**Kick-off memo: hand-posed toy robot with lit eyes and sound**

Collectors and older children want a small humanoid robot for the shelf that they can pose by hand and that answers when its chest is pressed. We have nothing in that range. Please design one for 50,000 pieces a year. It is a mid-price product: cost matters, but finish and firm joints sell it.

**Looks and size**
- Glossy white, with orange and black details. No bare screw heads or wires in view from the front.
- 170 to 220 mm tall. Standing straight, its feet fit on 120 by 100 mm of shelf.
- No more than 300 g with cells.

**Posing**
- Every pose stays where it is put, with a 5 g accessory in each hand.
- Head turns at least 50 degrees each way. Arms swing at least 90 degrees forward and 40 back. Elbows bend at least 80 degrees.
- Fingers close to a fist, at least 80 degrees at each joint.
- Hips swing a leg at least 30 degrees forward, and knees bend at least 30, for a walking stance.
- With both arms held forward and both accessories in hand, it stands on a board tilted 10 degrees in any direction.

**Light and sound**
- A press on the chest plays a tune and flashes the eyes. There is an on/off switch.
- 4.5 V supply from replaceable cells that are sold everywhere. No charger.

**Safety and use**
- Indoor use at room temperature.
- EN 71-1 and EN IEC 62115 apply. The owner changes cells with a screwdriver, and the screw must stay with its cover.
- Head, arms and legs stay on under a 90 N pull and a 0.34 N m twist.

Processes, materials and suppliers are open.

The designer's answer:

## What the joints have to carry

The weights are small, so I start from estimated masses: head 48 g, each arm 11 g, each shin 19 g, each foot 52 g.

- **Neck:** if the full 30 mm to the head's middle were the lever, 0.048 × 9.81 × 30 = 14 mN m.
- **Shoulder, arm level:** the arm's middle is 33 mm out and the accessory 66 mm out, if its centre lies 10 mm beyond the grip. 0.011 × 9.81 × 33 + 0.005 × 9.81 × 66 = 7 mN m.
- **Hip, leg raised 35 degrees:** the foot acts about 39 mm ahead and the shin 21 mm. 0.052 × 9.81 × 39 + 0.019 × 9.81 × 21 = 24 mN m.

The toy tests ask far more. A twist of 0.34 N m is 14 times the hip's load, so strength follows from the tests and friction from the weights.

## A trunk sized round its cells

I settle on a height of about 195 mm, with a trunk 43 mm wide and 47 mm high. Three AAA cells would give 4.5 V and last longer. Even in a robot grown to 220 mm, the trunk would be about 50 mm high inside. Cells 44.5 mm long would leave under 6 mm for contacts, neck and hip mountings, and add nearly 30 g. Three LR44 cells make a stack 11.6 mm across and 16.2 mm long, which fits behind a door in the back. The price is a weaker supply.

## Friction that survives moulding scatter

The simplest joint is a plastic ball squeezed in a plastic socket. With 0.1 mm of squeeze, 0.05 mm of moulding scatter halves the grip. A rubber O-ring is far more forgiving. The neck's 2 mm cord is squeezed 0.4 mm, so the same scatter changes the squeeze by an eighth.

- **Neck and ankles:** a 10 mm ball in a socket of two identical halves, screwed together. The O-ring presses the ball into the lip of the socket's mouth. A snap-in socket would save the screws, but its lip would have to stretch at assembly and then resist 90 N.
- **Shoulder swing and upper-arm twist:** 1.5 mm cords in pockets that keep them from spreading.
- **Shoulder lift and elbow:** an acetal eye grips a 2 mm spring pin.
- **Hips:** an 8 mm ball between an O-ring and a hard seat.
- **Knees:** a spring washer under a keyed cap.

My estimates of holding torque, still to be tested, are 45 mN m at neck and shoulder swing, 40 at lift and elbow, 125 at the hip in pitch, 140 at the ankle and 200 at the knee. Fresh grease roughly halves the O-ring joints. The neck then holds about 22 against 14, and the hip 62 against 24.

## Fists at this scale

Each finger has two hinges on 1 mm steel pins, knurled into one member. The acetal holes that brake them are 0.94 mm, so 0.05 mm of scatter still leaves them tight. One long pin carries all four fingers of a hand. It is knurled into one tongue of the palm and sits tight in 0.97 mm holes in the other three. These fits need ground core pins and precision wire.

## Strength along the limbs

Shells are ABS, for gloss and because it cements well. Neck stem, shoulder pegs, upper arms, fingers and thumbs are acetal, which slides well. The hip bar, leg struts, knee links and wrist stems are PA6-GF30, for stiffness.

- **Shoulder peg:** a 90 N pull along the arm bends its stem. At 3.8 × 4.4 mm it would see 90 × 10.1 / 12.3 = 74 MPa, and acetal bears about 65. So the stem is 3.8 × 5.4 mm and alone sees 90 × 10.1 / 18.5 = 49 MPa. The ball soon leans on the shoulder ring, which takes part of the load. I haven't worked out how large a part. Until that is known the peg stays open: across its thin side the stem alone sees 90 × 10.1 / 13 = 70 MPa.
- **Hip stem, 4.4 mm round:** it slants 35 degrees, so a 90 N pull down the leg bends it: 90 × cos 35° × 10 / 8.4 = 88 MPa. A pull square to it gives 107 MPa. Moist, this nylon bears about 106, so the stem must be thicker.
- **Wrist stem, 4 mm round:** 340 N mm at the end of its tilt gives 340 / 6.3 = 54 MPa. A 3.2 mm stem would see 106 MPa, about what this nylon bears once it has taken up moisture. The thicker stem needs a wider mouth in its socket, so the ball is 6 mm. The mouth's lip overlaps it by 0.45 mm, where a 5 mm ball would keep only 0.15.

Along the limb, the hip stem and the shoulder peg are the weakest sections. A sideways pull at the foot bends the 3.4 mm leg strut to 90 × 16.25 / 10.8 = 135 MPa, so it must be thicker too.

The shoulder collars carry the arms by a flange notched into ribs of both trunk shells, so the arms don't hang on cement.

## Standing on a tilted shelf

The grip pads reach 28 mm ahead of the ankle and 20.5 mm behind it. I estimate the centre of mass at 70 mm above the floor, with a 25 g steel plate in each foot. Without the plates it would be near 87 mm.

Feet stretched to the 100 mm limit would put the rear edge about 25 mm back. At 87 mm high that tips at 16 degrees, the same as the ballasted robot on feet 81 mm long. I choose steel and the shorter feet, for their proportions and the slack on the shelf.

At 10 degrees the centre moves 70 × tan 10° = 12.3 mm. Both arms forward with accessories move it another 5.4 mm, which makes about 18 of the 28 mm available in front.

## Light, sound and their leads

A sound board stands behind the chest button, which presses a tactile switch. After 0.5 mm, two legs of the button take a hard push off the switch. A 20 mm speaker faces slots under the belly.

The eye board hangs in the face. Its two thin wires pass through a 3.3 mm bore in the neck ball. The plug measures 2.9 mm across its corners, so it passes ready fitted. A coil of slack in the trunk serves the head's turn, and a fin on the neck stem stops that turn at 60 degrees. Supply, speaker and eyes each have their own plug, and the limbs carry no wires.

The tune draws about 45 mA. I expect about 3.8 V at the board from fresh cells and 3.0 V from tired ones, to be tested.

## Moulds for 50,000 a year

At this volume injection moulding suits every plastic piece, with the colour in the plastic instead of paint. It asks for even walls, 1.6 mm on large shells and 1.3 mm on small ones, with a degree of draft. Most panel lines are moulded grooves. On steep walls one flank is laid back so that the groove draws.

Shared shapes save tools. The right arm is the left one turned half round, so both use the same shoulder and forearm shells, and the socket half serves six times. Hands, thighs and knee blocks remain handed. The total is still 63 moulded shapes. Ballast and cell contacts are stamped. Screws, pins, O-rings, cells, speaker, switches and plugs are bought.

## Building it, and changing the cells

1. The back takes its contacts and slide switch, then the hip bar with the thighs welded round its balls, then the neck stem.
2. The neck socket is screwed together, and the head closes over it, the face, the rear band and the nape block.
3. The finished arms are laid into the back.
4. The chest, with board and speaker, closes the trunk from the front. Its screws come from behind, under orange rings.
5. Cells and door follow. Each leg is then pushed up into its thigh and screwed.

The door has a tongue at the top and a captive M2 screw in a brass insert. Only the cells are meant to be changed: thighs are welded, and the head's screws lie under cemented dials.

## Check against the brief

- **Height 170 to 220 mm:** met, about 195 mm.
- **Feet within 120 × 100 mm:** met, about 104 × 81 mm with the toes slightly out.
- **Mass up to 300 g:** met by estimate at 245 g; to be weighed.
- **Looks:** met. Screws come from behind or below, or lie under caps or inside the shells.
- **Head turn:** met, 60 degrees each way.
- **Arm swing:** met, 110 forward and 45 back.
- **Elbow and finger joints:** met, 90 degrees each.
- **Hip and knee:** met, 35 degrees each.
- **Poses hold with 5 g in each hand:** met by estimate; to be tested with fresh grease. How far O-rings and acetal relax with time must be worked out.
- **Stands at 10 degrees:** met by estimate; to be tested.
- **Tune, eyes, switch, 4.5 V:** switch, speaker and cells provided. The sound chip and the eyes' lamps aren't in the model yet and must be chosen; then loudness and light on tired cells to be tested.
- **Captive door screw:** met: a toothed washer of 1.6 mm bore keeps the 2 mm thread inside the door.
- **90 N and 0.34 N m, EN 71-1, EN IEC 62115:** not met: hip stem and leg strut are too thin by the sums above, and the shoulder peg is open. Neck, upper arms and sockets must still be worked out; then all to be tested, the hip, shoulder and wrist first.
- **Cost:** not costed. The many pieces are the price of the joints and colours. They must be costed before release.

Some weak spots stay open. Finger friction will vary more than that of the other joints, and its lowest value must be worked out from the tolerances. The head leans only 8 degrees before it meets the shoulders; the buyer must say if that is enough. The neck's stop has a small tooth to catch the head when it is nodded fully forward, and that tooth needs two extra slides in the mould.

design.py (build123d, millimetres) builds the pieces and their assembly, and ends with product, the parts list, where each made piece names the folder of its shop programs. Its other words: bodies: what moves as one, the first standing still; joins: how the copies of a body hold; joints: a tree, each at 0 in the pose drawn; stops: copies that meet at the end of a range; cables: drawn only; order: each copy with the way it comes from, and how far; show: about six seconds of the product at work; yearly: how many are made in a year; spec: the ratings, loads, sizes and flows of such a product; tools: tool points with their payload. Part 1 of 4:

FILE: design.py
"""Hand-posed toy robot with lit eyes and sound: moulded ABS shells on friction joints of acetal and nylon."""

import math
from bisect import bisect
from functools import cache
from itertools import accumulate

from build123d import *


# The robot faces -y and its left is +x. Limbs are drawn as the left ones, hanging straight.

# ---------------------------------------------------------------- all mouldings
WALL = 1.6  # head, trunk, shins and feet
THIN = 1.3  # arms, hands and thighs
RIB = 1.0
DRAFT = 1.0
RIB_DRAFT = 0.6  # ribs, bosses and bores
SEAM = 0.2  # gap round a panel that is a piece of its own
PLAY = 0.1  # between a spigot and its seat
GRIP = 0.04  # the arms' spring pins are drawn so much larger than their holes; free, they are 0.3 larger
SQUEEZE, HIP_SQUEEZE = 0.2, 0.25  # of the cord of the O-rings that brake the joints
LINE_W, LINE_D, SHALLOW_LINE = 0.6, 0.3, 0.22  # moulded panel lines
LINE_FLANK, LINE_LEAST = 1.3, 0.1  # on a steep wall one flank is laid back, so far at most, and the line is shallower, so that it draws
LIP_H, LIP_IN = 0.8, 0.8  # lip at the rim of the large shells: height, and how far inside the skin
SCREW, SMALL_SCREW = 2.0, 1.7  # thread-forming screws
SCREW_FLOOR = 1.4  # under a screw's head
PILOT = 0.8  # pilot hole, as a share of the screw
PLATE_BEVEL = 32  # edges of raised plates
SEAT_DEPTH, SEAT_SLOPE, STUD_H = 0.55, 1.1, 1.5  # studs are cemented in dished seats, which run out toward the pull
PLUG_D, PLUG_L = 3.7, 2.4  # plugs in screw wells
REACH = 70  # ribs and cutters run this far, until a wall or the mould ends them

# ---------------------------------------------------------------- head: origin at the neck ball, parted at x = 0
HEAD_ROWS = [(0, -38, 49.5, -6, 64), (14.5, -37.7, 49.2, -5.7, 63.7), (24, -37, 44, -5, 62), (30, -20.5, 39, -2, 51), (36, -1, 17, 18, 36)]
HEAD_SIDE = HEAD_ROWS[-1][0]
FACE_EDGE = [(-25, -9), (-28.5, 20), (-26, 46), (-12, 53)]  # y, z: the seam of the face, from the chin to the temple
FACE_LINE = [(13, -30, 50.5), (18, -36, 34), (19, -33.5, 6)]
EYE_X, EYE_Z, EYE_D = 19, 25, 5.4
EYE_FLOOR, LENS_D, LENS_SEAT, LENS_FLANGE = -34.6, 3.6, -33.2, 1
EYE_DASH = (11.6, 14.2)  # x
EYE_BOARD_Y, EYE_BOARD, EYE_BOARD_T, EYE_SCREW_X, EYE_HOLE = -25.8, (45, 9), 1, 11, 2
SIDE_LINE = [(-4, 3.5), (-19.5, 7), (-19, 48), (3, 49.5)], [(13, 49), (40, 45), (39, 8), (23, 5)]  # y, z
CHEEK = [(22.5, 10), (-3, 9), (-4.5, -0.7), (22.5, 0.5)]
TEMPLE_RING = (8, 49, 10, 7.5)  # y, z, length, height
CHIN_LINE = [(-1, -13, -5.5), (17, -14, -5), (19, 0, -5), (17.5, 22, -3), (17, 36, 2.5), (13, 40, 4.5)]
EAR_Y, EAR_Z, EAR_D, EAR_TOP_D, EAR_H = 7.6, 26.3, 20, 15.5, 5
EAR_PEGS = (EAR_Y - 5.2, EAR_Y + 5.2)  # y; they plug the wells of the head's screws
EAR_RECESS, EAR_BAR, EAR_TAB = (9.5, 2), (3.4, -48), (-50, -10)  # diameter and depth; width and angle; from and to
EAR_SLOTS, EAR_SLOT_Y, EAR_SLOT_PITCH = 6, (-7.5, -3), 2.05
BAND = [(0, 14, 57), (24, 15, 56), (23, 28, 53), (15.5, 44, 44), (13, 48.5, 18.5), (0, 49, 17.5)]  # the dark band, from the crown down the back
BAND_WAY, BAND_DEPTH, BAND_INSET = Vector(0, 0.8, 0.6), 36, [(7.5, 24, 58), (6.5, 45.5, 36)]
NAPE_AT, NAPE_WAY, NAPE = Vector(0, 38, 3.5), Vector(0, 0.6, -0.8), (24, 17)  # the orange block: place, the way it faces, size
NAPE_PROUD, NAPE_DEPTH, NAPE_POCKET = 0.8, 6, (15, 6, 2.5)
PANEL_FLANGE, PANEL_FOOT = 1.2, (1.2, 5)  # band and nape block: a flange under the shell, and feet on its shelves
BAND_FEET, NAPE_FEET = [(22.2, -30, 43), (15, -10, 57), (12.4, 9, 46.5)], [(10.9, 0, -3.6)]  # in each panel's own frame
FACE_POSTS = [(-19, 11), (-18, 40)]  # y, z: a cross-shaped post of the left shell passes the face's lug into a tube of the right one
POST_D, POST_PIN, POST_WALL, LUG = 4.9, 2.9, 1, 1.2
NECK_HOLE, NECK_HOLE_Y, NECK_NOTCH = 8.8, 0.7, 8.4  # the ends of the notch meet a fin of the stem, and save the wires
NECK_TURN, NECK_FIN, NECK_FIN_T = 60, (6, (-7.4, -4)), 3.6  # each way; the y of its tip, and its heights
NECK_TOOTH, NECK_GAP_Z = 1.1, (-4.8, -3.6)  # the fin's tip is a tooth that catches the nodded head; the socket dips into the gap behind it

# ---------------------------------------------------------------- split socket of neck and ankles
BALL_D, BALL_STEM, BALL_BORE = 10, 5.6, 3.3  # the eyes' plug passes the bore
SOCKET_HALF, SOCKET_PLATE, SOCKET_MOUTH, SOCKET_BACK = 11.2, 2.0, 3.0, 6.5
SOCKET_SCREW, SOCKET_TAB, SOCKET_TAB_SPAN = (8.6, 2.0), 2.2, (0, 4.5)
SOCKET_WALL, SOCKET_WIRE, SOCKET_SCREW_L = 1.6, 5, 8
SOCKET_LIFT = 0.16  # the seat has play, and its centre lies so far behind the ball's
SOCKET_RING = (6, 2)  # O-ring: the halves are screwed hard together, and it presses the ball into the lip of their mouth
NECK = Vector(0, 0, 130.5)
NECK_COLLAR_D, NECK_COLLAR_T, NECK_COLLAR_Y = 12, 1, -2.2
NECK_D, NECK_SCREW, NECK_WEB = 6, Vector(5.8, 6, 16.5), 2.2  # two cups of the stem are screwed to short bosses of the back

# ---------------------------------------------------------------- trunk: origin at the chest button's height, parted at y = 0
TRUNK_Z = 100
TRUNK_RIM = [(0, 21.5, -25, 22.3), (8, 21.3, -24.8, 22.1)]  # depth, half width, bottom, top
CHEST_ROWS = [*TRUNK_RIM, (17.5, 19, -20, 21.5), (25.5, 11.5, -14, 10.5), (26.3, 4.5, -4, 4.5)]
BACK_ROWS = [*TRUNK_RIM, (20.5, 20.5, -21.5, 19.5), (24.5, 13.5, -13, 15), (26, 4, -3, 7)]
CHEST_PLATE, CHEST_PLATE_H = [(10.5, 11.7), (13.5, 3), (16.5, -5), (20.5, -5.2), (18.6, -12), (9, -20.7)], 0.7  # x, z
CHEST_SEAM = [(16.7, -3.6), (14.0, 3.2), (10.9, 12.2)]  # x, z: the line at the foot of the plate
CHEST_PLATE_EDGE = 0.15  # the plate runs out to this height at the flanks
YOKE_LINE = [(2.8, -7.5, 22.5), (6, -18.5, 18), (5.5, -23, 12.5)]
SHOULDER_LINE = [(15.5, -6, 19.5), (17, -12.5, 17), (19, -14, 11.5), (19.5, -13, 7.5), (20.5, -9.5, 3), (21.5, 1, 1.5)]
BACK_LINES = [[(21.5, -1, 1.5), (19.5, 17.5, 0), (14.5, 22.5, -1.5)], [(13.5, 22.5, -4), (15.5, 21.5, -5.5), (18.2, 16, -8.2), (20.5, 5, -4.5)],
              [(15.5, 5, 19.5), (14, 17, 16.5), (18.5, 17, 9)], [(11.6, 24, 1), (10.5, 23, 11), (9, 17.5, 18.5)]]
DOOR_TIE = (5.4, 9.2)  # x: a line from each screw's ring to the door's panel
GROIN_LINE = [(10.2, -8, -21.2), (8.4, -13, -20.7)]  # from the hip's collar to the belly cap
CHEST_STUD, BACK_STUD, STUD_D = (19, -14, 11.5), (18.5, 15.5, -8.5), 6.5
OVALS, OVAL = [((15.6, 22, 5), -35), ((-15.6, 22, 5), 35), ((0, 23, 17.5), 0)], (7, 3.6)  # place and turn; size
CHEST_DASH, CHEST_DASH_Z = (6, 1.6), 13.6
RIB_DASH = [(16, -18.5, -4), (13.5, -21, -7.5)]
BUTTON, BUTTON_R, BUTTON_FACE, BUTTON_SEAT, BUTTON_TRAVEL = 13, 2.4, -27.3, -23.2, 0.25
BUTTON_FLOAT = 0.3  # the button rests on its switch, so far off its seat
BUTTON_LEG, BUTTON_STOP = (1.1, 4), 0.5  # after this travel two legs take a hard push off the switch
BELLY_CAP, BELLY_WAY, BELLY_SEAT, BELLY_H = [(8.2, -12), (8.4, -22.4)], Vector(0, -0.64, -0.77).normalized(), 0.2, 1.3
BELLY_SLOTS, BELLY_SLOT_PITCH, BELLY_SLOT_V = 4, 2.05, (-6.4, -1.8)
TRUNK_SCREW = (12, -1.5)  # x, z
RING_D, RING_SEAT = 6.6, 21.8
DOOR_X, DOOR_Z, DOOR_SEAT, DOOR_PANEL = 7.2, (-14.5, 13.5), 20.5, (2, 9, 19)  # panel: middle, width, height
DOOR_SCREW_Z, TONGUE = -11.2, (2.5, 1.5, 1.1)  # half width, length, thickness
DOOR_SCREW, DOOR_WAIST, DOOR_HEAD = (2, 8, 3), 1.5, (4, 1.6)  # a captive M2 screw, as EN IEC 62115 asks: size, length, length of thread
RETAINER, INSERT = (1.6, 4, 0.2), (3, 3)  # the washer that keeps it in the door; the brass insert that it runs in
SWITCH_Z, SWITCH_SEAT, SWITCH_OVAL = -18.5, 14.8, (8.5, 4.6)

# ---------------------------------------------------------------- light and sound
CELL_D, CELL_H, CELLS = 11.6, 5.4, 3  # IEC LR44
BAY_X, BAY_Z, BAY_FLOOR, BAY_WALL = 6.1, (-8, 10.5), 8.6, 1.2
CONTACT_W, CONTACT_T, CONTACT_FOOT, CONTACT_LEAF, CONTACT_TIP, CONTACT_LEAD = 5, 0.3, 5.8, 10, 1.2, 25
CONTACT_TAG, CONTACT_EYE = 4.5, (3.2, 1.2)  # the solder tag stands off the floor; its hole: how far out, and diameter
PEG_PROUD, PEG_HEAD_D = 2.3, 3  # the pegs that are staked over the contacts
CONTACT_R, CONTACT_PEG, CONTACT_PEG_D, CONTACT_FREE = 0.9, 3, 1.6, 6.5  # the leaf is bent so many degrees further than it sits
BOARD, BOARD_T, BOARD_R, BOARD_Z, BOARD_Y, BOARD_SCREW, BOARD_HOLE = (18, 20), 1.6, 1, 5, -15.2, (6.3, 11.5), 2.2
BOARD_EARS = (31, 7)  # beside the switch; the trunk's screws clamp them between chest and back
SH, SUR = (1.0, 2.9, 4.25, 6.3), (0.8, 2.2, 1.75, 3.2)  # JST headers, top entry: pitch, width, height, height mated
MAIN_PLUG, SPEAKER_PLUG, EYE_PLUG = (0, 6.5), (-4, 0), (0, 12)  # x, z
SPEAKER_SEAT, SPEAKER_LAND = Vector(0, -11.3, -14.2), 1.4  # it faces the belly's slots, on a closed wall round them
FOAM_W, FOAM_R, FOAM_T, FOAM_SQUEEZE = 6, 1.5, 2, 0.3  # a nose of the hip bar presses this pad on its magnet
WIRE_D, EYE_WIRE_D = 0.7, 0.4  # 30 and 32 AWG

# ---------------------------------------------------------------- arm: origin at the shoulder's centre
SHOULDER, SHOULDER_TILT, SHOULDER_D = Vector(32.5, 0, 115.6), 22, 20
SWING, LIFT, ELBOW = (-45, 110), (-8, 52), (0, 90)  # the upper arm twists all round
SHOULDER_FLAT, CAP_D, CAP_H, TRIM_H, TRIM_ARC = 7, 10.6, 2.5, 1.4, 260
SHOULDER_SEAM = [(-7.5, -5.5, 3.6), (-3.4, -8.8, 3.3), (3.4, -9.3, 1.5), (2.5, -8.4, -4.8), (1.3, -3.6, -9.2)]
SPIGOT_D = 4  # of the caps
COLLAR_D, COLLAR_S, COLLAR_RECESS = 20, (8.1, 20), 13  # s: distances from the shoulder's centre toward the trunk
SHOULDER_RING_D, SHOULDER_RING_S = 16.2, (7.3, 9.6)
PEG_D, PEG_FLANGE, PEG_SQUARE, PEG_S = 6, 9, 4, (10.1, 11.1, 14.5, 16.3)
CAM_D, CAM_T, CAM_LUG, CAM_ARC = 8.6, 2.9, 7, 44
SWING_RING, TWIST_RING, WRIST_RING, THUMB_RING = (6, 1.5), (5.5, 1.5), (2, 1.5), (2, 1.5)  # O-rings: bore and cord
SWING_POCKET, TWIST_POCKET = (9.5, 0.9), (9.1, 1.5)  # keep those two rings from spreading: diameter and depth
COLLAR_FLANGE, COLLAR_FLATS, COLLAR_STOP_S = (23, 1.2), 21, 16.8  # diameter and thickness; across the flange's flats; where the stops end
COLLAR_RIBS = (4, 8.8, (11, 22))  # the trunk's ribs that hold the flange: above and below the axis, behind the parting, and their s
PIN_D, PIN_L, EYE_R, EYE_W, PEG_STEM = 2, 12, 3.5, 3.8, 5.4
TWIST_D, TWIST_FLANGE, TWIST_Z = 5.6, 8.8, (-4, -6.1, -9.3)
UPPER_ARM, UPPER_ARM_D = 24, 7

# ---------------------------------------------------------------- forearm: origin at the elbow; it bends toward -x
FOREARM_ROWS = [(0, -11.4, 6.4, -17.9, 9.5), (6, -11.25, 6.25, -17.75, 9.35), (10, -10.6, 5.6, -17.3, 8.9), (10.8, -8, 3, -15, 6), (10.9, -4.5, -0.5, -8, -2)]
CUFF_ROWS = [(0, -6.6, 11.5, -18.7, -2), (6.5, -6.5, 11.35, -18.55, -2.15), (11.2, -6.3, 10.6, -18.2, -2.6), (11.9, -4, 7.5, -16, -4.5), (12, 0, 4, -13, -8)]
FOREARM, FOREARM_SCREW, FOREARM_RING = 16.2, (-7.2, -6.5), (-6, -1, 3.2)  # x, z; and a diameter
FOREARM_LINES = [[(0.4, 8, 8.5), (0.4, 10.8, 5), (0.2, 11, 1.3), (2.6, 10.7, 0.6), (3.6, 10.4, -4)], [(-11.4, -1, -8), (-11.4, 5.5, -8), (-11.4, 5.5, -15.5), (-11.4, -1, -15.5)],
                 [(6.4, -1, 4), (6.4, 3.5, 4), (6.4, 3.5, -2)]]
CUFF_SLOT = (-15, 3.4)  # height, half length
CUFF_DASHES = [[(-2, 9.2, -17.8), (0.6, 9.2, -17.8)], [(-4.2, 11.3, -7.5), (-4.2, 11.3, -13.5)]]
WRIST_D, WRIST_STEM, WRIST_TILT, WRIST_COLLAR = 6, 4, 14, (15, 2)

# ---------------------------------------------------------------- hand: origin at the wrist ball, back toward +x, parted at x = 0
HAND_RIM = [(0, 9.2, -21.4, -5.3), (2.2, 9.15, -21.35, -5.35)]
HAND_BACK_ROWS = [*HAND_RIM, (6, 9, -21.2, -5.5), (6.9, 7, -17, -5.8), (7.1, 3, -13.5, -7.5)]
PALM_ROWS = [*HAND_RIM, (3.8, 8.8, -21, -5.7), (4.25, 7, -20, -7.5), (4.3, 3, -17, -11)]
HAND_ROOM, HAND_ROOM_DEPTH = [(4, -6.9), (7.3, -10), (7.3, -16.2)], (4.4, 2.7)  # y, z; in the back and in the palm
HAND_DISC, HAND_DISC_Z = (8.8, 1.2), -11
HAND_SCREW, KNUCKLE_BAR = Vector(2.6, 1.2, HAND_DISC_Z), (16, 1.4)  # where its head bears; the bar that carries the tongues
KNUCKLE_Z, FINGER_PITCH, FINGER_W, FINGER = -19.4, 4.5, 4, (0, 90)
FINGER_BACK, FINGER_PALM, PROXIMAL, FINGER_PARTING = 3.2, 1.8, 8.8, 1.4
FINGER_ROWS = [(0, 2.18, -10.6, 1.8), (0.7, 2.15, -10.55, 1.75), (1.4, 1.9, -10.1, 1.2), (1.75, 1.2, -8, -0.8), (1.8, 0.4, -6, -3)]  # the back plate
FINGERTIP_ROWS = [(0, -1.7, 2.7, -2.1, 2.1), (2.5, -1.7, 2.7, -2.05, 2.05), (5.2, -1.4, 2.2, -1.8, 1.8), (6.1, -0.9, 1.5, -1.2, 1.2), (6.2, -0.2, 0.6, -0.4, 0.4)]
TONGUE_W, TONGUE_R = 1.6, 1.55
FINGER_PIN, PIN_KNURL, PIN_NOSE = 1, 1.1, 0.25  # solid pins of wire drawn to 0.005, knurled into one member and pressed in until they are flush
TIGHT_HOLE, KNURL_HOLE, FREE_HOLE = 0.94, 1.02, 1.15  # on ground core pins: brakes the joint, takes the knurl, lets it pass
KNUCKLE_HOLE = 0.97  # three of the palm's tongues grip the plain pin, so that four fingers cannot turn it
KNUCKLE_PIN_L = 3 * FINGER_PITCH + FINGER_W
THUMB_AT, THUMB_BALL, THUMB_STEM, THUMB_TILT = Vector(0, -5.8, -11.6), 6.4, 3, 30
THUMB_OUT, THUMB_L, THUMB_T, THUMB_W = 6.8, 8.3, 3.6, 4.6

# ---------------------------------------------------------------- thigh: origin at the hip ball
ANKLE, LEG_ROLL, TOE_OUT = Vector(26.5, 0, 26), 3, 3.5
SHIN, THIGH, HIP_INSET = 35.5, 19.5, 3.3
HIP_TILT, HIP_D, HIP_STEM, HIP_SWING = 35, 8, 4.4, 21  # the stem's slope, and the cone it may sweep
HIP_COLLAR_D, HIP_COLLAR_S = 22, (5.6, 10.3)
HIP_SCREW, HIP_BAR_T, HIP_PLATE = (5.2, -7.3), 4.5, (17.4, 9.6)
HIP_POST_D, HIP_POST_PLAY, HIP_POST_LEAD = 4.4, 0.15, 0.3  # the back's posts enter the bar as dowels
HIP_ROOT, HIP_NOSE = (10, 11), (3, 5)  # beyond this distance from the ball the stem flares by this angle; width and length
HIP_RING, HIP_SEAT, HIP_CORE = (3, 1.5), 6, (2.6, 5.6)  # O-ring: bore and cord; the bore of the seat that faces it; the hole that cores the ball
THIGH_D, THIGH_DISC, THIGH_DISC_TILT, THIGH_FLAT = 19.4, (12.2, 3), 12, 7.5
THIGH_SCREW, THIGH_MOUTH = Vector(2.4, 0, -6.5), 5  # the wall round the hip's stem is solid beyond this
LINK_HEAD, LINK_SLOT, LINK_LEAD = 3.2, 3.35, 0.5  # the knee link's head, its slot in the thigh, and its chamfer
THIGH_TONGUE = 0.55  # lines the halves up for the ultrasonic weld
DIRECTOR, DIRECTOR_FLANK = (0.4, 0.3), 30  # the weld's energy director: width and height
THIGH_PILOT_TIP = 0.4  # the pilot hole ends in a cone, clear of the skin
BLOCK_X, BLOCK_Y, BLOCK_Z, BLOCK_SADDLE, BLOCK_TAIL = (-7.6, 5.6), (-14.7, 15.5), (-14.8, -3.4), 7.8, (3.2, 5.6)
LADDER_Y, LADDER_Z, LADDER_PITCH, LADDER_W, RUNGS = -11.6, 9.4, 1.15, 2.4, 5
GUARD = (8.3, 8, 2)  # width, height, and how far it stands out
KNEE, KNEE_DOME, KNEE_DISC, KNEE_HUB = (0, 35), (14.5, 8), 10.4, 5
KNEE_CAP, KNEE_KEY = (10, 2.4), (3.8, 1.3)  # diameter and thickness; the hub's flats: across, and length
BONE_T, LINK_T, LINK_NECK = 3.4, 3.5, 6.4

# ---------------------------------------------------------------- shin: origin at the ankle ball, parted at y = 0
SHIN_RIM = (0, 22.6, 4.3, 38.7)
SHIN_FRONT_ROWS = [SHIN_RIM, (10.9, 22.35, 4.55, 38.45), (21.7, 19.7, 5.2, 38.2), (27.9, 8.5, 6, 37.5), (28.3, 5, 15, 27)]
SHIN_REAR_ROWS = [SHIN_RIM, (9.9, 22.35, 4.95, 37.9), (19.8, 21.4, 5.5, 33.7), (23.2, 17.5, 5.8, 30.6), (23.7, 5, 14, 23)]
SHIN_PLATE, SHIN_PLATE_H = [(8.8, -27.5, 19.8), (12.5, -24.5, 28), (14.2, -20, 33.5), (15.5, -11, 35.5), (16, 8, 35.5)], 0.9
CALF_PLATE = [(10.5, 23.5, 16), (11, 22.5, 29), (12.5, 17, 34.5), (15.5, 9, 35.3), (16, -8, 35.5)]
SHIN_SQUARE, SHIN_DASH, BROW = (29, 11.5, 11), (21.6, 4.5), (11.8, 12.5)  # middle and size; height and half length; half width and top
SHIN_SIDE_LINE = [(19.5, 1, 31), (18.7, -15.5, 30.5), (18.5, -19.8, 20.5), (19.7, -18.2, 11.8), (21.5, -8, 11.3)]
CALF_LINE, SHIN_BRANCH = [(19.5, -1, 31), (19.5, 11, 31), (20, 15, 22.8), (22, 8, 20.5)], [(18.8, -15.4, 29.6), (14.3, -19.5, 32.7)]
SHIN_TICK, SHIN_CREASE = [(19, -13.2, 29.1), (19, -14.8, 27.9)], [(-8, -22, 38), (8, -22, 38)]
BROW_DASH, CALF_DASH = (13.8, 5), (15.2, 3)  # height and half length
FRONT_NOTCH, REAR_NOTCH, SHIN_MOUTH = (11.5, 15, 8.7), (9.5, 18, 14.5), 2.7  # half widths above and below, height; the mouth's gap
PAD, PAD_Z, PAD_SPIGOT, PAD_DRAFT = (18.8, 12.3, 1), 14.2, (7, 3), 5
SHIN_DOT, DOT_D = (20, 15, 22.8), 4.4
LOUVRE, LOUVRE_Z, LOUVRE_SEAT, LOUVRES = (17, 11.5, 2), 23.5, 23, 4
SHIN_SCREW, BONE_RIBS, BONE_RIB_X, BONE_W = (5.6, 22.7), (16, 28), 8, (5.6, 8)
SHIN_BOSS_Y, BONE_RIB_T = -18.5, 0.9  # the rear shell's wells reach forward to short, cored bosses
CALF_WEB_Y, CALF_WEB_Z = 5, (16.35, 17.05)  # webs from the lower rib to the side walls, whose edges end the foot's turn

# ---------------------------------------------------------------- foot: origin on the floor under the ankle ball
FOOT_ROWS = [(0.5, 25, -45, 36), (13, 24.7, -43.5, 35.6), (25, 24, -34, 29), (31, 19.5, -19.5, 23.5), (31.5, 9, -10, 11)]
SPACER_ROWS = [(0, 15.6, -20.8, 21.8), (5, 15.3, -20.2, 21.2), (11, 14.2, -18, 19), (12.3, 12, -15, 16), (12.5, 8, -9, 9)]
TOE_LINE = [(9.3, -15, 30.5), (9.5, -33.5, 22), (10, -39, 15.5), (6.3, -41, 14)]
TOE_BRANCH = [(9.5, -39, 15), (13.5, -39, 11), (14, -41, -0.5)]
FOOT_PANEL = [(-17.5, -0.5), (-16.5, 21.5), (20, 21.5), (22, -0.5)]  # y, z
HEEL_LINE, HEEL_PANEL = [(23, 21.5, 15.5), (21, 26, 16), (18.5, 22, 25.5), (11.5, 17, 30.5)], [(14, -0.5), (12.5, 18)]
HEEL_TOP = (23.5, 17, 5)  # middle, width, height
TOE_BAR, TOE_BAR_Z, TOE_BAR_Y = (13.2, 1.6), 10, -42.2
FOOT_SLOTS, PORT, HEEL_DOTS = [(17, -5, 12.5), (4.5, -5, 16)], (-22.3, 4.4, 4.4, 2.1), (3, 4.2, 4)  # z, from, to; y, z, size; count, pitch, z
ANKLE_HOLE, SPACER_PEG = 15.6, (10.5, 2.5)
SOLE_SCREWS = [(0, -33, 13), (11, 26, 16.5), (-11, 26, 16.5)]  # where the sole's wells meet the short bosses of the foot
PILLAR_D, BALLAST_HOLE = 11.4, 12.2  # the ankle's socket stands on a tube of the sole
BALLAST, BALLAST_R, BALLAST_RIB_X = (32, 40, 3), 3, 13.5
BALLAST_WINDOW, WINDOW_R = (13.1, 9, 4.8), 1.5  # y and size
GRIP_PAD, GRIP_PAD_R, GRIP_PAD_Y = (30, 9, 0.5), 3, (-23.5, 16)

# ---------------------------------------------------------------- bought units
SPEAKER_D, SPEAKER_H, SPEAKER_RIM, SPEAKER_RIM_H = 20, 4, 1.6, 0.5
SPEAKER_TRAY, SPEAKER_FLOOR, SPEAKER_CUP, SPEAKER_VENT = 2, 14.6, 10, 1.6
TACT_W, TACT_H, TACT_BODY_H, TACT_BUTTON, TACT_SPAN, TACT_LEGS = 6, 7, 3.5, 3.5, 9, (4.5, 0.7)
SLIDE_L, SLIDE_W, SLIDE_H, SLIDE_LEVER, SLIDE_TRAVEL, SLIDE_PITCH = 8.5, 3.7, 3.5, (2, 1.5, 4), 2, 2.5
KNEE_SPRING = (5.3, 10, 0.8)  # bore, outside, height as fitted; the spring washer is drawn flat
SPRING_PIN_WALL = 0.2


# ================================================================ sculpting and feature tools
X, Y, Z = Vector(1, 0, 0), Vector(0, 1, 0), Vector(0, 0, 1)
LOW, HIGH = (Align.CENTER, Align.CENTER, Align.MIN), (Align.CENTER, Align.CENTER, Align.MAX)


def slope(degrees):
    return math.tan(math.radians(degrees))


def blend(rows, t):
    """The row at t (0 to 1) on the cubic B-spline that has these rows as its control polygon."""
    spans = len(rows) - 3
    knots = [0] * 3 + [k / spans for k in range(spans + 1)] + [1] * 3
    first = min(int(t * spans), spans - 1)
    work = list(rows[first:first + 4])
    for level in (1, 2, 3):
        for j in range(3, level - 1, -1):
            a = (t - knots[first + j]) / (knots[first + j + 4 - level] - knots[first + j])
            work[j] = [p + a * (q - p) for p, q in zip(work[j - 1], work[j])]
    return work[3]


class Skin:
    """Half a sculpted body, which narrows from its parting plane to a small flat.

    axes names u, v and the height h ("yzx": sections in y and z, rising along x; way -1: along -x).
    rows (h, u0, u1, v0, v1) are the control polygon of its sections. mid: where a section is widest, as shares of
    u and v. full: how square its four quarters are (2 an ellipse), from +u +v anticlockwise; tip: the same at the flat.
    """

    def __init__(self, axes, rows, mid, full, tip, way=1, start=-1.3):
        self.axes, self.rows, self.mid, self.full, self.tip, self.way = ["xyz".index(a) for a in axes], rows, mid, full, tip, way
        self.start = start  # the angle at which each section begins
        self.pull = self.point(0, 0, 1)
        self.table = [self.section(k / 200) for k in range(201)]
        self.heights = [row[0] for row in self.table]
        h, _, _, _, _, um, vm, _ = self.table[0]
        self.centre = self.point(um, vm, h + 1)

    def point(self, *uvh):
        return Vector(*(uvh[self.axes.index(k)] * (self.way if k == self.axes[2] else 1) for k in range(3)))

    def section(self, t):
        h, u0, u1, v0, v1 = blend(self.rows, t)
        return h, u0, u1, v0, v1, u0 + (u1 - u0) * self.mid[0], v0 + (v1 - v0) * self.mid[1], t * t

    def fullness(self, a, b, share):
        quarter = self.full[(0 if a > 0 else 1) if b > 0 else (3 if a > 0 else 2)]
        return quarter + (self.tip - quarter) * share

    def spot(self, t, angle):
        h, u0, u1, v0, v1, um, vm, share = self.section(t)
        a, b = math.cos(angle), math.sin(angle)
        n = self.fullness(a, b, share)
        r = (abs(a) ** n + abs(b) ** n) ** (-1 / n)
        return self.point(um + r * a * (u1 - um if a > 0 else um - u0), vm + r * b * (v1 - vm if b > 0 else vm - v0), h)

    def ring(self, t, inset, count=40):
        """Evenly spaced points of one section, moved in square to the skin."""
        angles = [2 * math.pi * k / 160 + self.start for k in range(161)]
        fine = [tuple(self.spot(t, angle)) for angle in angles]
        run, up, points = [0, *accumulate(map(math.dist, fine, fine[1:]))], self.point(0, 0, 1), []
        for s in (run[-1] * k / count for k in range(count)):
            k = bisect(run, s) - 1
            angle = angles[k] + (angles[k + 1] - angles[k]) * (s - run[k]) / (run[k + 1] - run[k])
            p = self.spot(t, angle)
            out = (self.spot(t, angle + 0.01) - self.spot(t, angle - 0.01)).cross(self.spot(min(t + 0.01, 1), angle) - self.spot(max(t - 0.01, 0), angle)).normalized()
            out = out if out.dot(p - self.centre) > 0 else -out
            points.append(p - (out - up * out.dot(up) if t == 0 else up if t == 1 else out) * inset)
        return points

    @cache
    def solid(self, inset=0.0, past=0.0):
        """The body, or with inset the room inside a wall of that thickness; past carries it on beyond the parting."""
        rings = [self.ring(k / 18, inset) for k in range(19)]
        rings[0] = [p + (p - q) * (past / (q - p).dot(self.point(0, 0, 1))) for p, q in zip(*rings[:2])]
        return Solid.make_loft([closed_curve(ring) for ring in rings])

    def lining(self, thickness):
        """The room inside a small shell, whose corners are too tight for solid()."""
        rows = [(h - thickness * min(1, h / self.rows[2][0]), u0 + thickness, u1 - thickness, v0 + thickness, v1 - thickness) for h, u0, u1, v0, v1 in self.rows]
        return Skin("".join("xyz"[k] for k in self.axes), rows, self.mid, self.full, self.tip, self.way).solid(0, 0.5)

    def plug(self, inset, low, high):
        """The rim's outline, moved in, as a slab between two heights."""
        return Solid.extrude(Face(closed_curve([p + self.point(0, 0, low) for p in self.ring(0, inset)])), self.point(0, 0, high - low))

    def holds(self, p):
        u, v, h = (p[k] for k in self.axes)
        k = bisect(self.heights, abs(h))
        if k > 200:
            return False
        lower, upper = self.table[max(k, 1) - 1], self.table[max(k, 1)]
        f = (abs(h) - lower[0]) / (upper[0] - lower[0])
        _, u0, u1, v0, v1, um, vm, share = (a + f * (b - a) for a, b in zip(lower, upper))
        a, b = (u - um) / (u1 - um if u > um else um - u0), (v - vm) / (v1 - vm if v > vm else vm - v0)
        n = self.fullness(a, b, share)
        return abs(a) ** n + abs(b) ** n < 1

    def hit(self, start, way):
        """Where a ray from inside leaves the body."""
        start, way, near, far = tuple(start), tuple(way.normalized()), 0, 80
        for _ in range(22):
            half = (near + far) / 2
            near, far = (half, far) if self.holds([s + w * half for s, w in zip(start, way)]) else (near, half)
        return Vector(start) + Vector(way) * near

    def lay(self, p):
        """A point near the skin laid on it, and the normal there."""
        way = Vector(p) - self.centre
        across = way.cross(Vector(0.3, 0.5, 0.8)).normalized() * 0.2
        along = way.cross(across).normalized() * 0.2
        on, a, b = (self.hit(self.centre, way + step) for step in (Vector(), across, along))
        normal = (a - on).cross(b - on).normalized()
        return on, normal if normal.dot(way) > 0 else -normal

    def seen(self, points, view):
        """A sketch, drawn as seen from view ("x": y and z; "-y" or "y": x and z), projected on the skin."""
        if view == "x":
            return [self.hit(Vector(self.centre.X, p.X, p.Y), X) for p in points]
        return [self.hit(Vector(p.X, self.centre.Y, p.Y), Y if view == "y" else -Y) for p in points]


class Globe:
    """A sphere about the origin, as a skin for panel lines."""

    def __init__(self, diameter, pull):
        self.radius, self.pull = diameter / 2, pull

    def lay(self, p):
        return Vector(p).normalized() * self.radius, Vector(p).normalized()


def closed_curve(points):
    return Wire([Edge.make_spline(points, periodic=True, parameters=list(range(len(points) + 1)))])


def path(corners, radius, closed=False):
    """Points along a polygon whose corners are rounded over radius. A closed path ends where it began."""
    corners, points = [Vector(c) for c in corners], []
    for k, corner in enumerate(corners):
        before, after = corners[k - 1], corners[(k + 1) % len(corners)]
        if closed or 0 < k < len(corners) - 1:
            a, b = (corner + (end - corner).normalized() * min(radius, (end - corner).length * 0.49) for end in (before, after))
            steps = max(3, round((b - a).length / 1.5))
            points += [a * (1 - t) ** 2 + corner * (2 * t * (1 - t)) + b * t * t for t in (j / steps for j in range(steps + 1))]
        else:
            points.append(corner)
    even = points[:1]
    for p in points[1:] + points[:closed]:
        last = even[-1]
        steps = math.ceil((p - last).length / 1.8) if (p - last).length > 0.3 else 0
        even += [last + (p - last) * (j / steps) for j in range(1, steps + 1)]
    return even[:-1] + even[:1] if closed else even


def frame(u, v, width, height, radius):
    return path([(u + a * width / 2, v + b * height / 2) for a, b in ((1, 1), (-1, 1), (-1, -1), (1, -1))], radius, True)


def circle(u, v, diameter):
    return [Vector(u + diameter / 2 * math.cos(k * math.pi / 8), v + diameter / 2 * math.sin(k * math.pi / 8)) for k in [*range(16), 0]]


def across(half):
    """A line's corners on the left side, carried on over the right side."""
    return [*half, *((-x, *rest) for x, *rest in reversed(half))]


def draw_run(normal, pull):
    """The way along the skin toward the mould's pull, and how far a flank must run that way for each unit of its height to draw."""
    along = pull - normal * normal.dot(pull)
    return along / max(along.length, 0.01), along.length / max(normal.dot(pull) - slope(RIB_DRAFT), LINE_LEAST / LINE_FLANK)


def groove(skin, points, width=LINE_W, depth=LINE_D, lift=0.0, pull=None):
    """A V-shaped panel line along points on the skin, or on a plate that stands lift proud of it, drafted along the pull."""
    closed, spread = (points[0] - points[-1]).length < 1e-6, width / 2 / depth
    laid = [skin.lay(p) for p in points]
    run = [0, *accumulate((q - p).length for (p, _), (q, _) in zip(laid, laid[1:]))]
    laid = laid[:len(laid) - closed]
    centre = Edge.make_spline([p for p, _ in laid], periodic=closed, parameters=run).geom_adaptor()
    ways = [Vector(centre.DN(s, 1)).normalized() for s in run]
    sides, draws = [n.cross(t).normalized() for (_, n), t in zip(laid, ways)], [draw_run(n, pull or skin.pull) for _, n in laid]

    def eased(values, rate):  # no peak falls off faster than rate
        return [max(v - rate * math.dist(tuple(p), tuple(q)) for v, (q, _) in zip(values, laid)) for p, _ in laid]

    depths = [-d for d in eased([-min(depth, LINE_FLANK / (0.01 + flank * abs(side.dot(up)))) for side, (up, flank) in zip(sides, draws)], 0.05)]
    rails = [[p + n * (lift - d) for (p, n), d in zip(laid, depths)]]
    for hand in (1, -1):
        back = [d * max(0, flank - spread / max(hand * side.dot(up), 0.01)) for d, side, (up, flank) in zip(depths, sides, draws)]
        for k, out in () if closed else ((0, -ways[0]), (-1, ways[-1])):
            back[k] = max(back[k], min(depths[k] * draws[k][1], LINE_FLANK) * out.dot(draws[k][0]))
        rails.append([apex + ((n + side * (hand * spread)) * d + up * b) * 1.6 for apex, (_, n), side, d, (up, _), b in zip(rails[0], laid, sides, depths, draws, eased(back, 0.4))])
    edges = [Edge.make_spline(rail, periodic=closed, parameters=run) for rail in rails]
    faces = [Face.make_surface_from_curves(a, b) for a, b in zip(edges, edges[1:] + edges[:1])]
    ends = [] if closed else [Face(Wire.make_polygon([rail[k] for rail in rails])) for k in (0, -1)]
    return Solid(Shell(faces + ends))


def grooves(skin, lines, **sizes):
    """Several panel lines; one that runs into an earlier one stops at its edge."""
    done, cuts = [], []
    for line in lines:
        line = [skin.lay(p)[0] for p in line]
        for _ in range(2):
            while done and (gap := min(math.dist(tuple(line[0]), q) for q in done)) < 0.95:
                step = line[1] - line[0]
                line = line[1:] if step.length < 0.6 else [line[0] + step.normalized() * 0.1, *line[1:]]
            line.reverse()
        cuts.append(groove(skin, line, **sizes))
        done += [tuple(p + (q - p) * (k / 6)) for p, q in zip(line, line[1:]) for k in range(7)]
    return cuts


def through(*rails):
    """A solid ruled through closed paths that have the same number of points; the first and the last are flat."""
    run = [0, *accumulate((q - p).length for p, q in zip(rails[1], rails[1][1:] + rails[1][:1]))]
    ends, rims = [round(k * (len(run) - 1) / 8) for k in range(9)], []
    for rail in rails:
        curve = Edge.make_spline(rail, periodic=True, parameters=run).geom_adaptor()
        rims.append([Edge.make_spline((rail + rail[:1])[i:j + 1], [Vector(curve.DN(run[k], 1)) for k in (i, j)], parameters=run[i:j + 1], scale=False)
                     for i, j in zip(ends, ends[1:])])
    sides = [Face.make_surface_from_curves(a, b) for lower, upper in zip(rims, rims[1:]) for a, b in zip(lower, upper)]
    return Solid(Shell([*sides, Face(Wire(rims[0])), Face(Wire(rims[-1]))]))


def levelled(points, way, height):
    return [p + way * (height - p.dot(way)) for p in points]


def outward(points, normals):
    """At each point of a closed path, the way out of it, square to the normal there."""
    ways = [(points[(k + 1) % len(points)] - points[k - 1]).cross(n).normalized() for k, n in enumerate(normals)]
    return ways if sum(w.dot(p - points[0]) for w, p in zip(ways, points)) > 0 else [-w for w in ways]


def prism(points, way, low, high, draft=0.0):
    """A closed path seen along way, as a solid between two heights along it; it widens upward by the draft."""
    way = Vector(way).normalized()
    flat = levelled(points[:-1], way, low)
    if draft:
        return through(flat, [p + (way + out * slope(draft)) * (high - low) for p, out in zip(flat, outward(flat, [way] * len(flat)))])
    return Solid.extrude(Face(Wire([Edge.make_spline(flat, periodic=True)])), way * (high - low))


def patch(skin, points, way, low, high, bevel, gap=0.0):
    """A closed path on the skin as a cutter along way; from low to high above the skin its sides lean in by the bevel."""
    way, (on, normals) = Vector(way).normalized(), zip(*map(skin.lay, points[:-1]))
    under, over = ([p + (n - out * slope(bevel)) * h + out * gap for p, n, out in zip(on, normals, outward(on, normals))] for h in (low, high))
    return through(levelled(under, way, min(p.dot(way) for p in under) - 1), under, over, levelled(over, way, max(p.dot(way) for p in over) + 12))


def plate(skin, points, way, height, bevel=PLATE_BEVEL):
    """An armour plate that stands proud of the skin."""
    return common(patch(skin, points, way, -0.4, height + 0.3, bevel), skin.solid(-height))


def common(a, b):
    return Compound(a.intersect(b).solids())


def outside(room):
    return block((-90, 90), (-90, 90), (-90, 90)).cut(room)


def block(x, y, z):
    """A box between the given (low, high) pairs."""
    (x0, x1), (y0, y1), (z0, z1) = sorted(x), sorted(y), sorted(z)
    return Solid.make_box(x1 - x0, y1 - y0, z1 - z0, Plane((x0, y0, z0)))


def rod(at, way, diameter, length, draft=0.0):
    """A round pin, boss or hole that starts at a point with that diameter, and widens along way by its draft."""
    plane = Plane(at, z_dir=way)
    if draft:
        return Solid.make_cone(diameter / 2, diameter / 2 + length * slope(draft), length, plane)
    return Solid.make_cylinder(diameter / 2, length, plane)


def rib(corners, way, length, draft=RIB_DRAFT):
    """A flat convex polygon carried along way; every side leans out by the draft."""
    corners, way = [Vector(c) for c in corners], Vector(way).normalized()
    middle, far = sum(corners, Vector()) / len(corners), []
    for k, corner in enumerate(corners):
        a, b = ((corner - corners[j % len(corners)]).cross(way).normalized() for j in (k - 1, k + 1))
        a, b = (n if n.dot(corner - middle) > 0 else -n for n in (a, b))
        far.append(corner + way * length + (a + b) * (length * slope(draft) / (1 + a.dot(b))))
    near, sides = corners, range(len(corners))
    return Solid(Shell([Face(Wire.make_polygon(p)) for p in (near, far, *([near[k - 1], near[k], far[k], far[k - 1]] for k in sides))]))


def wall(x, y, z, length, draft=RIB_DRAFT):
    """A drafted rectangular rib or pocket. Two of x, y, z are (low, high); it starts at the third and runs length along it."""
    spans = [k for k, v in enumerate((x, y, z)) if isinstance(v, tuple)]
    corners = [[v[ends[spans.index(k)]] if k in spans else v for k, v in enumerate((x, y, z))] for ends in ((0, 0), (1, 0), (1, 1), (0, 1))]
    return rib(corners, (X, Y, Z)[3 - sum(spans)] * math.copysign(1, length), abs(length), draft)


def slot(a, b, width, way, length, draft=0.0):
    """A slot with round ends, from a to b over all, carried along way."""
    a, b = Vector(a), Vector(b)
    plane, rims = Plane((a + b) / 2, x_dir=b - a, z_dir=way), []
    for h in (0, length):
        half, r = ((b - a).length - width) / 2, width / 2 + h * slope(draft)
        rims.append(plane * Wire([Edge.make_line((-half, -r, h), (half, -r, h)), Edge.make_three_point_arc((half, -r, h), (half + r, 0, h), (half, r, h)),
                                  Edge.make_line((half, r, h), (-half, r, h)), Edge.make_three_point_arc((-half, r, h), (-half - r, 0, h), (-half, -r, h))]))
    return Solid.make_loft(rims, ruled=True) if draft else Solid.extrude(Face(rims[0]), plane.z_dir * length)


def ball(at, diameter, pole=Z):
    return Solid.make_sphere(diameter / 2, Plane(at, z_dir=pole))


def head_room(screw):
    """The bore that takes a screw's head and the driver."""
    return round(1.9 * screw + 0.4, 1)


def screw_well(at, way, screw, length):
    """The post of a screw that is driven from outside, and the bore and hole in it; at lies on the face that the screw pulls against."""
    at = Vector(at)
    post = rod(at, way, head_room(screw) + 2 * RIB, length, RIB_DRAFT)
    return post, [rod(at + way * SCREW_FLOOR, way, head_room(screw), length, RIB_DRAFT), rod(at - way, way, screw + 0.2, SCREW_FLOOR + 2)]


def pilot_hole(at, way, screw, depth):
    """It has its size two diameters deep, and tapers by the draft."""
    return rod(Vector(at) - way, way, PILOT * screw + (4 * screw + 2) * slope(RIB_DRAFT), depth + 1, -RIB_DRAFT)


def screw_boss(at, way, screw, length, depth):
    """The boss that a screw cuts into, and its pilot hole."""
    return rod(at, way, 2.1 * screw, length, RIB_DRAFT), pilot_hole(at, way, screw, depth)


def flipped(shape, plane=Plane.YZ):
    return shape.mirror(plane)


def both(*shapes):
    """Features of the left side, and their mirror images."""
    return [*shapes, *map(flipped, shapes)]


def sided(point, side):
    x, y, z = point
    return Vector(x * side, y, z)


def symmetric(rows):
    return [(h, -half, half, v0, v1) for h, half, v0, v1 in rows]


def heading(degrees):
    """A direction in the xz plane, rising from +x."""
    return Vector(math.cos(math.radians(degrees)), 0, math.sin(math.radians(degrees)))


def polar(radius, degrees):
    return radius * math.cos(math.radians(degrees)), radius * math.sin(math.radians(degrees))


def half_space(way, start=0.0):
    """All that lies beyond a plane."""
    return Plane(way.normalized() * start, z_dir=way) * block((-80, 80), (-80, 80), (0, 80))


def flat_cut(way, distance, pull):
    """Cuts a flat on a half shell, with draft toward its pull."""
    return half_space(way + pull * slope(DRAFT), distance)


def seat_plane(skin, point):
    """The floor of the dished seat of a stud."""
    on, normal = skin.lay(point)
    return Plane(on - normal * SEAT_DEPTH, x_dir=Z.cross(normal), z_dir=normal)


def stud_seat(skin, point, diameter):
    floor, height, dish = seat_plane(skin, point), SEAT_DEPTH + 0.4, SEAT_SLOPE / SEAT_DEPTH
    up, flank = draw_run(floor.z_dir, skin.pull)
    r, tail = diameter / 2 - SEAT_SLOPE, height * max(flank - dish, 0.1) / 2
    with BuildPart() as seat:
        with BuildSketch():
            Circle(r)
        with BuildSketch(Plane((tail, 0, height))):
            Ellipse(r + height * dish + tail, r + height * dish)
        loft(ruled=True)
    return Plane(floor.origin, x_dir=up, z_dir=floor.z_dir) * seat.part


def ball_seat(at, way, mouth, ball_d, length):
    """A tube along the pull, and the seat that is cut in it. The seat has play; the ball bears on the lip of its mouth."""
    at, bore = Vector(at), 0.55 * ball_d
    tube = rod(at + way * 0.15 * ball_d, way, ball_d + 2 * RIB, length, RIB_DRAFT).cut(rod(at, way, bore, length + ball_d, -RIB_DRAFT))
    return tube, ball(at - mouth * 0.9 * SEAM, ball_d + SEAM, way)


def squeezed(ring):
    return ring[1] * (1 - (HIP_SQUEEZE if ring == HIP_RING else SQUEEZE))


def ring_floor(ball_d, ring):
    """How far from a ball's centre the floor lies that squeezes an O-ring against it."""
    bore, cord = ring
    return math.sqrt((ball_d + cord) ** 2 - (bore + cord) ** 2) / 2 + squeezed(ring) - cord / 2


def ring_room(at, way, ball_d, ring):
    """The pocket of that O-ring, which lies along way from the ball. Its wall holds the ring, so that the ball cannot spread it."""
    bore, cord = ring
    return rod(Vector(at) + way * ring_floor(ball_d, ring), -way, bore + 2 * cord, 1.3 * cord, 3)


def swing_room(at, way, stem, swing, length):
    """The cone that a ball's stem sweeps."""
    return rod(at, way, stem / math.cos(math.radians(swing)) + PLAY, length, swing)


def turned(profile):
    """A (radius, height) polygon turned about z."""
    return Solid.revolve(Face(Wire.make_polygon([(r, 0, h) for r, h in profile])), 360, Axis.Z)


def moulding(form, hollow):
    """A shell: its outer form, less what the core takes out."""
    with BuildPart() as shell:
        add(form)
        add(hollow, mode=Mode.SUBTRACT)
    return shell.part


# ================================================================ head
HEAD = Skin("yzx", HEAD_ROWS, (0.37, 0.48), (2.5, 2, 2.6, 2.7), 2.2)


def face_room(gap):
    """All that lies in front of the face's seam."""
    way = Vector(1, -slope(DRAFT), slope(DRAFT) / 2)
    edge = [Vector(28, p.X + gap, p.Y - gap * (p.Y > 40)) - way * 28 for p in path(FACE_EDGE, 14)]
    corners = [edge[-1], Vector(0, edge[-1].Y + 0.5, 75), Vector(0, -50, 75), Vector(0, -50, edge[0].Z), edge[0]]
    rim = Wire([Edge.make_spline(edge), *(Edge.make_line(a, b) for a, b in zip(corners, corners[1:]))])
    half = Solid.extrude(Face(rim), way * 45)
    return half.fuse(flipped(half))


def band_room(gap):
    outline = levelled(path([*BAND, *(sided(p, -1) for p in BAND[-2:0:-1])], 4, True)[:-1], BAND_WAY, 0)
    outline = [p + out * gap for p, out in zip(outline, outward(outline, [BAND_WAY] * len(outline)))]
    return prism(outline + outline[:1], BAND_WAY, BAND_DEPTH, REACH, -RIB_DRAFT)


def nape_plane():
    return Plane(NAPE_AT, x_dir=X, z_dir=NAPE_WAY)


def nape_room(gap):
    u, v = NAPE[0] / 2 + gap, NAPE[1] / 2 + gap
    return nape_plane() * prism(path([(u, v), (0, v + 0.6), (-u, v), (-u, -v), (0, -v - 0.6), (u, -v)], 4, True), Z, -NAPE_DEPTH, 8)


def face_lug(post):
    """A lug on the middle of the face, pierced for a post of the shells."""
    y, z = post
    return wall((PLAY / 2 - LUG / 2, LUG / 2 - PLAY / 2), y + 3, (z - 3, z + 3), HEAD.hit(Vector(0, y, z), -Y).Y - y - 2.4).cut(post_hole(post))


def cross_post(post, start, size, length):
    y, z = post
    return [wall(start, (y - a / 2, y + a / 2), (z - b / 2, z + b / 2), length) for a, b in ((size, POST_WALL), (POST_WALL, size))]


def panel_feet(feet):
    u, v = (size / 2 for size in PANEL_FOOT)
    return both(*(wall((x - u, x + u), (y - v, y + v), z, 12) for x, y, z in feet))


def panel_shelves(plane, feet):
    """What those feet stand on in the left shell: a shelf on a gusset."""
    u, v = (size / 2 for size in PANEL_FOOT)
    return [plane * wall(x - u - 0.5, (y - half, y + half), (z - low, z - high), 25) for x, y, z in feet for half, low, high in ((v + 0.3, RIB, 0.04), (POST_WALL / 2, 6, 0.5))]


def panel_form(room, proud=0.0):
    """A panel that is let into the head, with its flange."""
    return common(head_whole(-proud), room(0)).fuse(common(head_whole(WALL + PLAY), room(PANEL_FLANGE)))


def panel_hollow(room, proud=0.0):
    return head_whole(WALL + PLAY + RIB).fuse(common(head_whole(WALL - proud), room(-RIB)))


def post_hole(post):
    return rod((-1, *post), X, POST_PIN + PLAY, REACH)


@cache
def head_whole(inset):
    return HEAD.solid(inset).fuse(flipped(HEAD.solid(inset)))

@cache
def head_skin():
    """The left half, with its panel lines."""
    ring_y, ring_z, ring_l, ring_h = TEMPLE_RING
    rings = [[Vector(ring_y + (p.X * ring_l) * k, ring_z + (p.Y * ring_h) * k) for p in circle(0, 0, 1)] for k in (1, 0.65)]
    sketches = [*rings, path(CHEEK, 3.5, True), *(path(line, 13) for line in SIDE_LINE), path([(17, 3.2), (2, 2.6)], 0),
                path([(21.5, 30), (26.5, 30), (24.5, 25.5)], 0.9, True)]
    crown = path([(27, -11, 52.8), (28, 3, 54), (24.5, 14, 55.5)], 8)
    with BuildPart() as skin:
        add(HEAD.solid())
        add(grooves(HEAD, [*(HEAD.seen(s, "x") for s in sketches), crown]), mode=Mode.SUBTRACT)
        add(groove(HEAD, path(CHIN_LINE, 4), depth=SHALLOW_LINE), mode=Mode.SUBTRACT)
        add(groove(HEAD, HEAD.seen(path([(17.5, 35), (34, 35.5)], 0), "x"), 1.2, 0.5), mode=Mode.SUBTRACT)  # the slash behind the ear
    return skin.part


@cache
def head_form(side):
    """Side 1 is the left shell, which has the lip and the screws; the right one is drawn the same way round, and mirrored."""
    with BuildPart() as form:
        add(head_skin())
        if side > 0:
            add(HEAD.plug(LIP_IN + PLAY / 2, -LIP_H, 0))
            add([arm for post in FACE_POSTS for arm in cross_post(post, -3, POST_PIN - 0.2, 4)])
        for y in EAR_PEGS:
            add(ear_well(y, side), mode=Mode.SUBTRACT)
        for k in range(EAR_SLOTS):
            z = EAR_Z + (k - (EAR_SLOTS - 1) / 2) * EAR_SLOT_PITCH + 1
            add(slot((31, EAR_SLOT_Y[0], z), (31, EAR_SLOT_Y[1], z), 1.0, X, 6), mode=Mode.SUBTRACT)
    return form.part if side > 0 else flipped(form.part)


def neck_notch():
    half = NECK_TURN + math.degrees(math.asin((NECK_FIN_T + PLAY) / NECK_HOLE))
    return Plane.XY.offset(-9).rotated((0, 0, 90 - half)) * Solid.make_cylinder(NECK_NOTCH, 6, angle=2 * half)


def ear_well(y, side):
    """The well under the ear dial: on the left the screw lies at its bottom, on the right it only cores the boss."""
    floor = SCREW_FLOOR if side > 0 else 9
    return rod((HEAD_SIDE + 1, y, EAR_Z), -X, head_room(SCREW) + 0.8, HEAD_SIDE + 1 - floor, -RIB_DRAFT)


@cache
def head_hollow(side):
    near = SOCKET_HALF + PLAY
    with BuildPart() as hollow:
        add([HEAD.solid(WALL, LIP_H + 0.5), band_room(SEAM), nape_room(PLAY)])
        posts = [rod((0, y, EAR_Z), X, head_room(SCREW) + 2 * RIB, 40, RIB_DRAFT) for y in EAR_PEGS]
        for post in FACE_POSTS:
            if side > 0:
                posts += cross_post(post, -3, POST_PIN - 0.2, 4) + cross_post(post, LUG / 2 + PLAY, POST_D, 40)
            else:
                posts.append(rod((LUG / 2 + PLAY, *post), X, POST_D, 40, RIB_DRAFT).cut(rod((0, *post), X, POST_PIN + PLAY, 40, -RIB_DRAFT)))
        posts += [wall(0, (s * near, s * (near + RIB)), (-8, SOCKET_TAB_SPAN[1] + 2.5), 34) for s in (1, -1)]  # ribs that take the neck socket
        add(posts + panel_shelves(band_plane(), BAND_FEET) + panel_shelves(nape_plane(), NAPE_FEET), mode=Mode.SUBTRACT)
        add(block((-1, SOCKET_PLATE + PLAY / 2), (-14, 14), (SOCKET_TAB_SPAN[0] - PLAY / 2, SOCKET_TAB_SPAN[1] + PLAY / 2)))
        add([rod((-1, y, EAR_Z), X, SCREW + 0.2, 4) if side > 0 else pilot_hole((0, y, EAR_Z), X, SCREW, 7.5) for y in EAR_PEGS])
        if side < 0:
            add(HEAD.plug(LIP_IN, -1, LIP_H + PLAY).cut(HEAD.plug(WALL + 0.3, -2, 2)))
        add([face_room(SEAM), rod((0, NECK_HOLE_Y, -9), Z, NECK_HOLE, 6), neck_notch()])
    return hollow.part if side > 0 else flipped(hollow.part)


def make_head_left():
    return moulding(head_form(1), head_hollow(1))


def make_head_right():
    return moulding(head_form(-1), head_hollow(-1))


# ---------------------------------------------------------------- face, rear band, nape block, ears
def eye_axes():
    return [Vector(side * EYE_X, 0, EYE_Z) for side in (1, -1)]


@cache
def face_form():
    with BuildPart() as form:
        add(common(head_whole(0), half_space(-Y, -FACE_EDGE[-1][0] - 2.5)))
        add(groove(HEAD, path(across(FACE_LINE), 7, True), pull=-Y), mode=Mode.SUBTRACT)
        add([rod(eye + Y * EYE_FLOOR, -Y, EYE_D, 6, 4) for eye in eye_axes()], mode=Mode.SUBTRACT)
        dash_y = HEAD.hit(Vector(EYE_DASH[1], 0, EYE_Z), -Y).Y + 0.5
        add(both(slot((EYE_DASH[0], dash_y, EYE_Z), (EYE_DASH[1], dash_y, EYE_Z), 1, -Y, 3)), mode=Mode.SUBTRACT)
    return form.part


@cache
def face_hollow():
    bosses = [screw_boss((side * EYE_SCREW_X, EYE_BOARD_Y, EYE_Z), -Y, SMALL_SCREW, 12, 5) for side in (1, -1)]
    with BuildPart() as hollow:
        add([head_whole(WALL), outside(face_room(0))])
        add([face_lug(post) for post in FACE_POSTS], mode=Mode.SUBTRACT)
        add([boss for boss, _ in bosses] + [rod(eye + Y * LENS_SEAT, -Y, EYE_D + 2 * RIB + 0.4, 3, RIB_DRAFT) for eye in eye_axes()], mode=Mode.SUBTRACT)
        add([pilot for _, pilot in bosses] + [rod(eye + Y * (LENS_SEAT + 1), -Y, LENS_D + PLAY, 4) for eye in eye_axes()])
        add([rod(eye + Y * LENS_SEAT, Y, EYE_D, 2) for eye in eye_axes()])
    return hollow.part


def make_face_panel():
    return moulding(face_form(), face_hollow())


def make_lens():
    with BuildPart() as lens:
        with BuildSketch():
            Circle(EYE_D / 2 - 0.3)
        extrude(amount=-LENS_FLANGE)
        with BuildSketch():
            Circle(LENS_D / 2)
        extrude(amount=LENS_SEAT - EYE_FLOOR + 1.4)
        fillet(lens.edges().sort_by(Axis.Z)[-1], 1.4)
    return lens.part


def band_plane():
    return Plane((0, 0, 0), x_dir=X, z_dir=BAND_WAY)


@cache
def band_form():
    with BuildPart() as form:
        add(panel_form(band_room))
        add(groove(HEAD, path(across(BAND_INSET), 3, True), pull=BAND_WAY), mode=Mode.SUBTRACT)
    return band_plane().to_local_coords(form.part)


@cache
def band_hollow():
    return band_plane().to_local_coords(panel_hollow(band_room)).cut(*panel_feet(BAND_FEET))


def make_band():
    return moulding(band_form(), band_hollow())


@cache
def nape_form():
    width, height, depth = NAPE_POCKET
    with BuildPart() as form:
        add(nape_plane().to_local_coords(panel_form(nape_room, NAPE_PROUD)))
        add(prism(frame(0, 0, width, height, 1.5), Z, -depth + 1, 6, 8), mode=Mode.SUBTRACT)
        add(slot((1 - width / 2, 0.8, -depth), (width / 2 - 1, 0.8, -depth), 2.2, Z, depth))  # the bar in the pocket
    return form.part


@cache
def nape_hollow():
    width, height, depth = NAPE_POCKET
    with BuildPart() as hollow:
        add(nape_plane().to_local_coords(panel_hollow(nape_room, NAPE_PROUD)))
        add(panel_feet(NAPE_FEET), mode=Mode.SUBTRACT)
        add(prism(frame(0, 0, width + 2 * THIN, height + 2 * THIN, 2.5), Z, -depth + 1 - THIN, 6, 8), mode=Mode.SUBTRACT)
    return hollow.part


def make_nape_block():
    return moulding(nape_form(), nape_hollow())
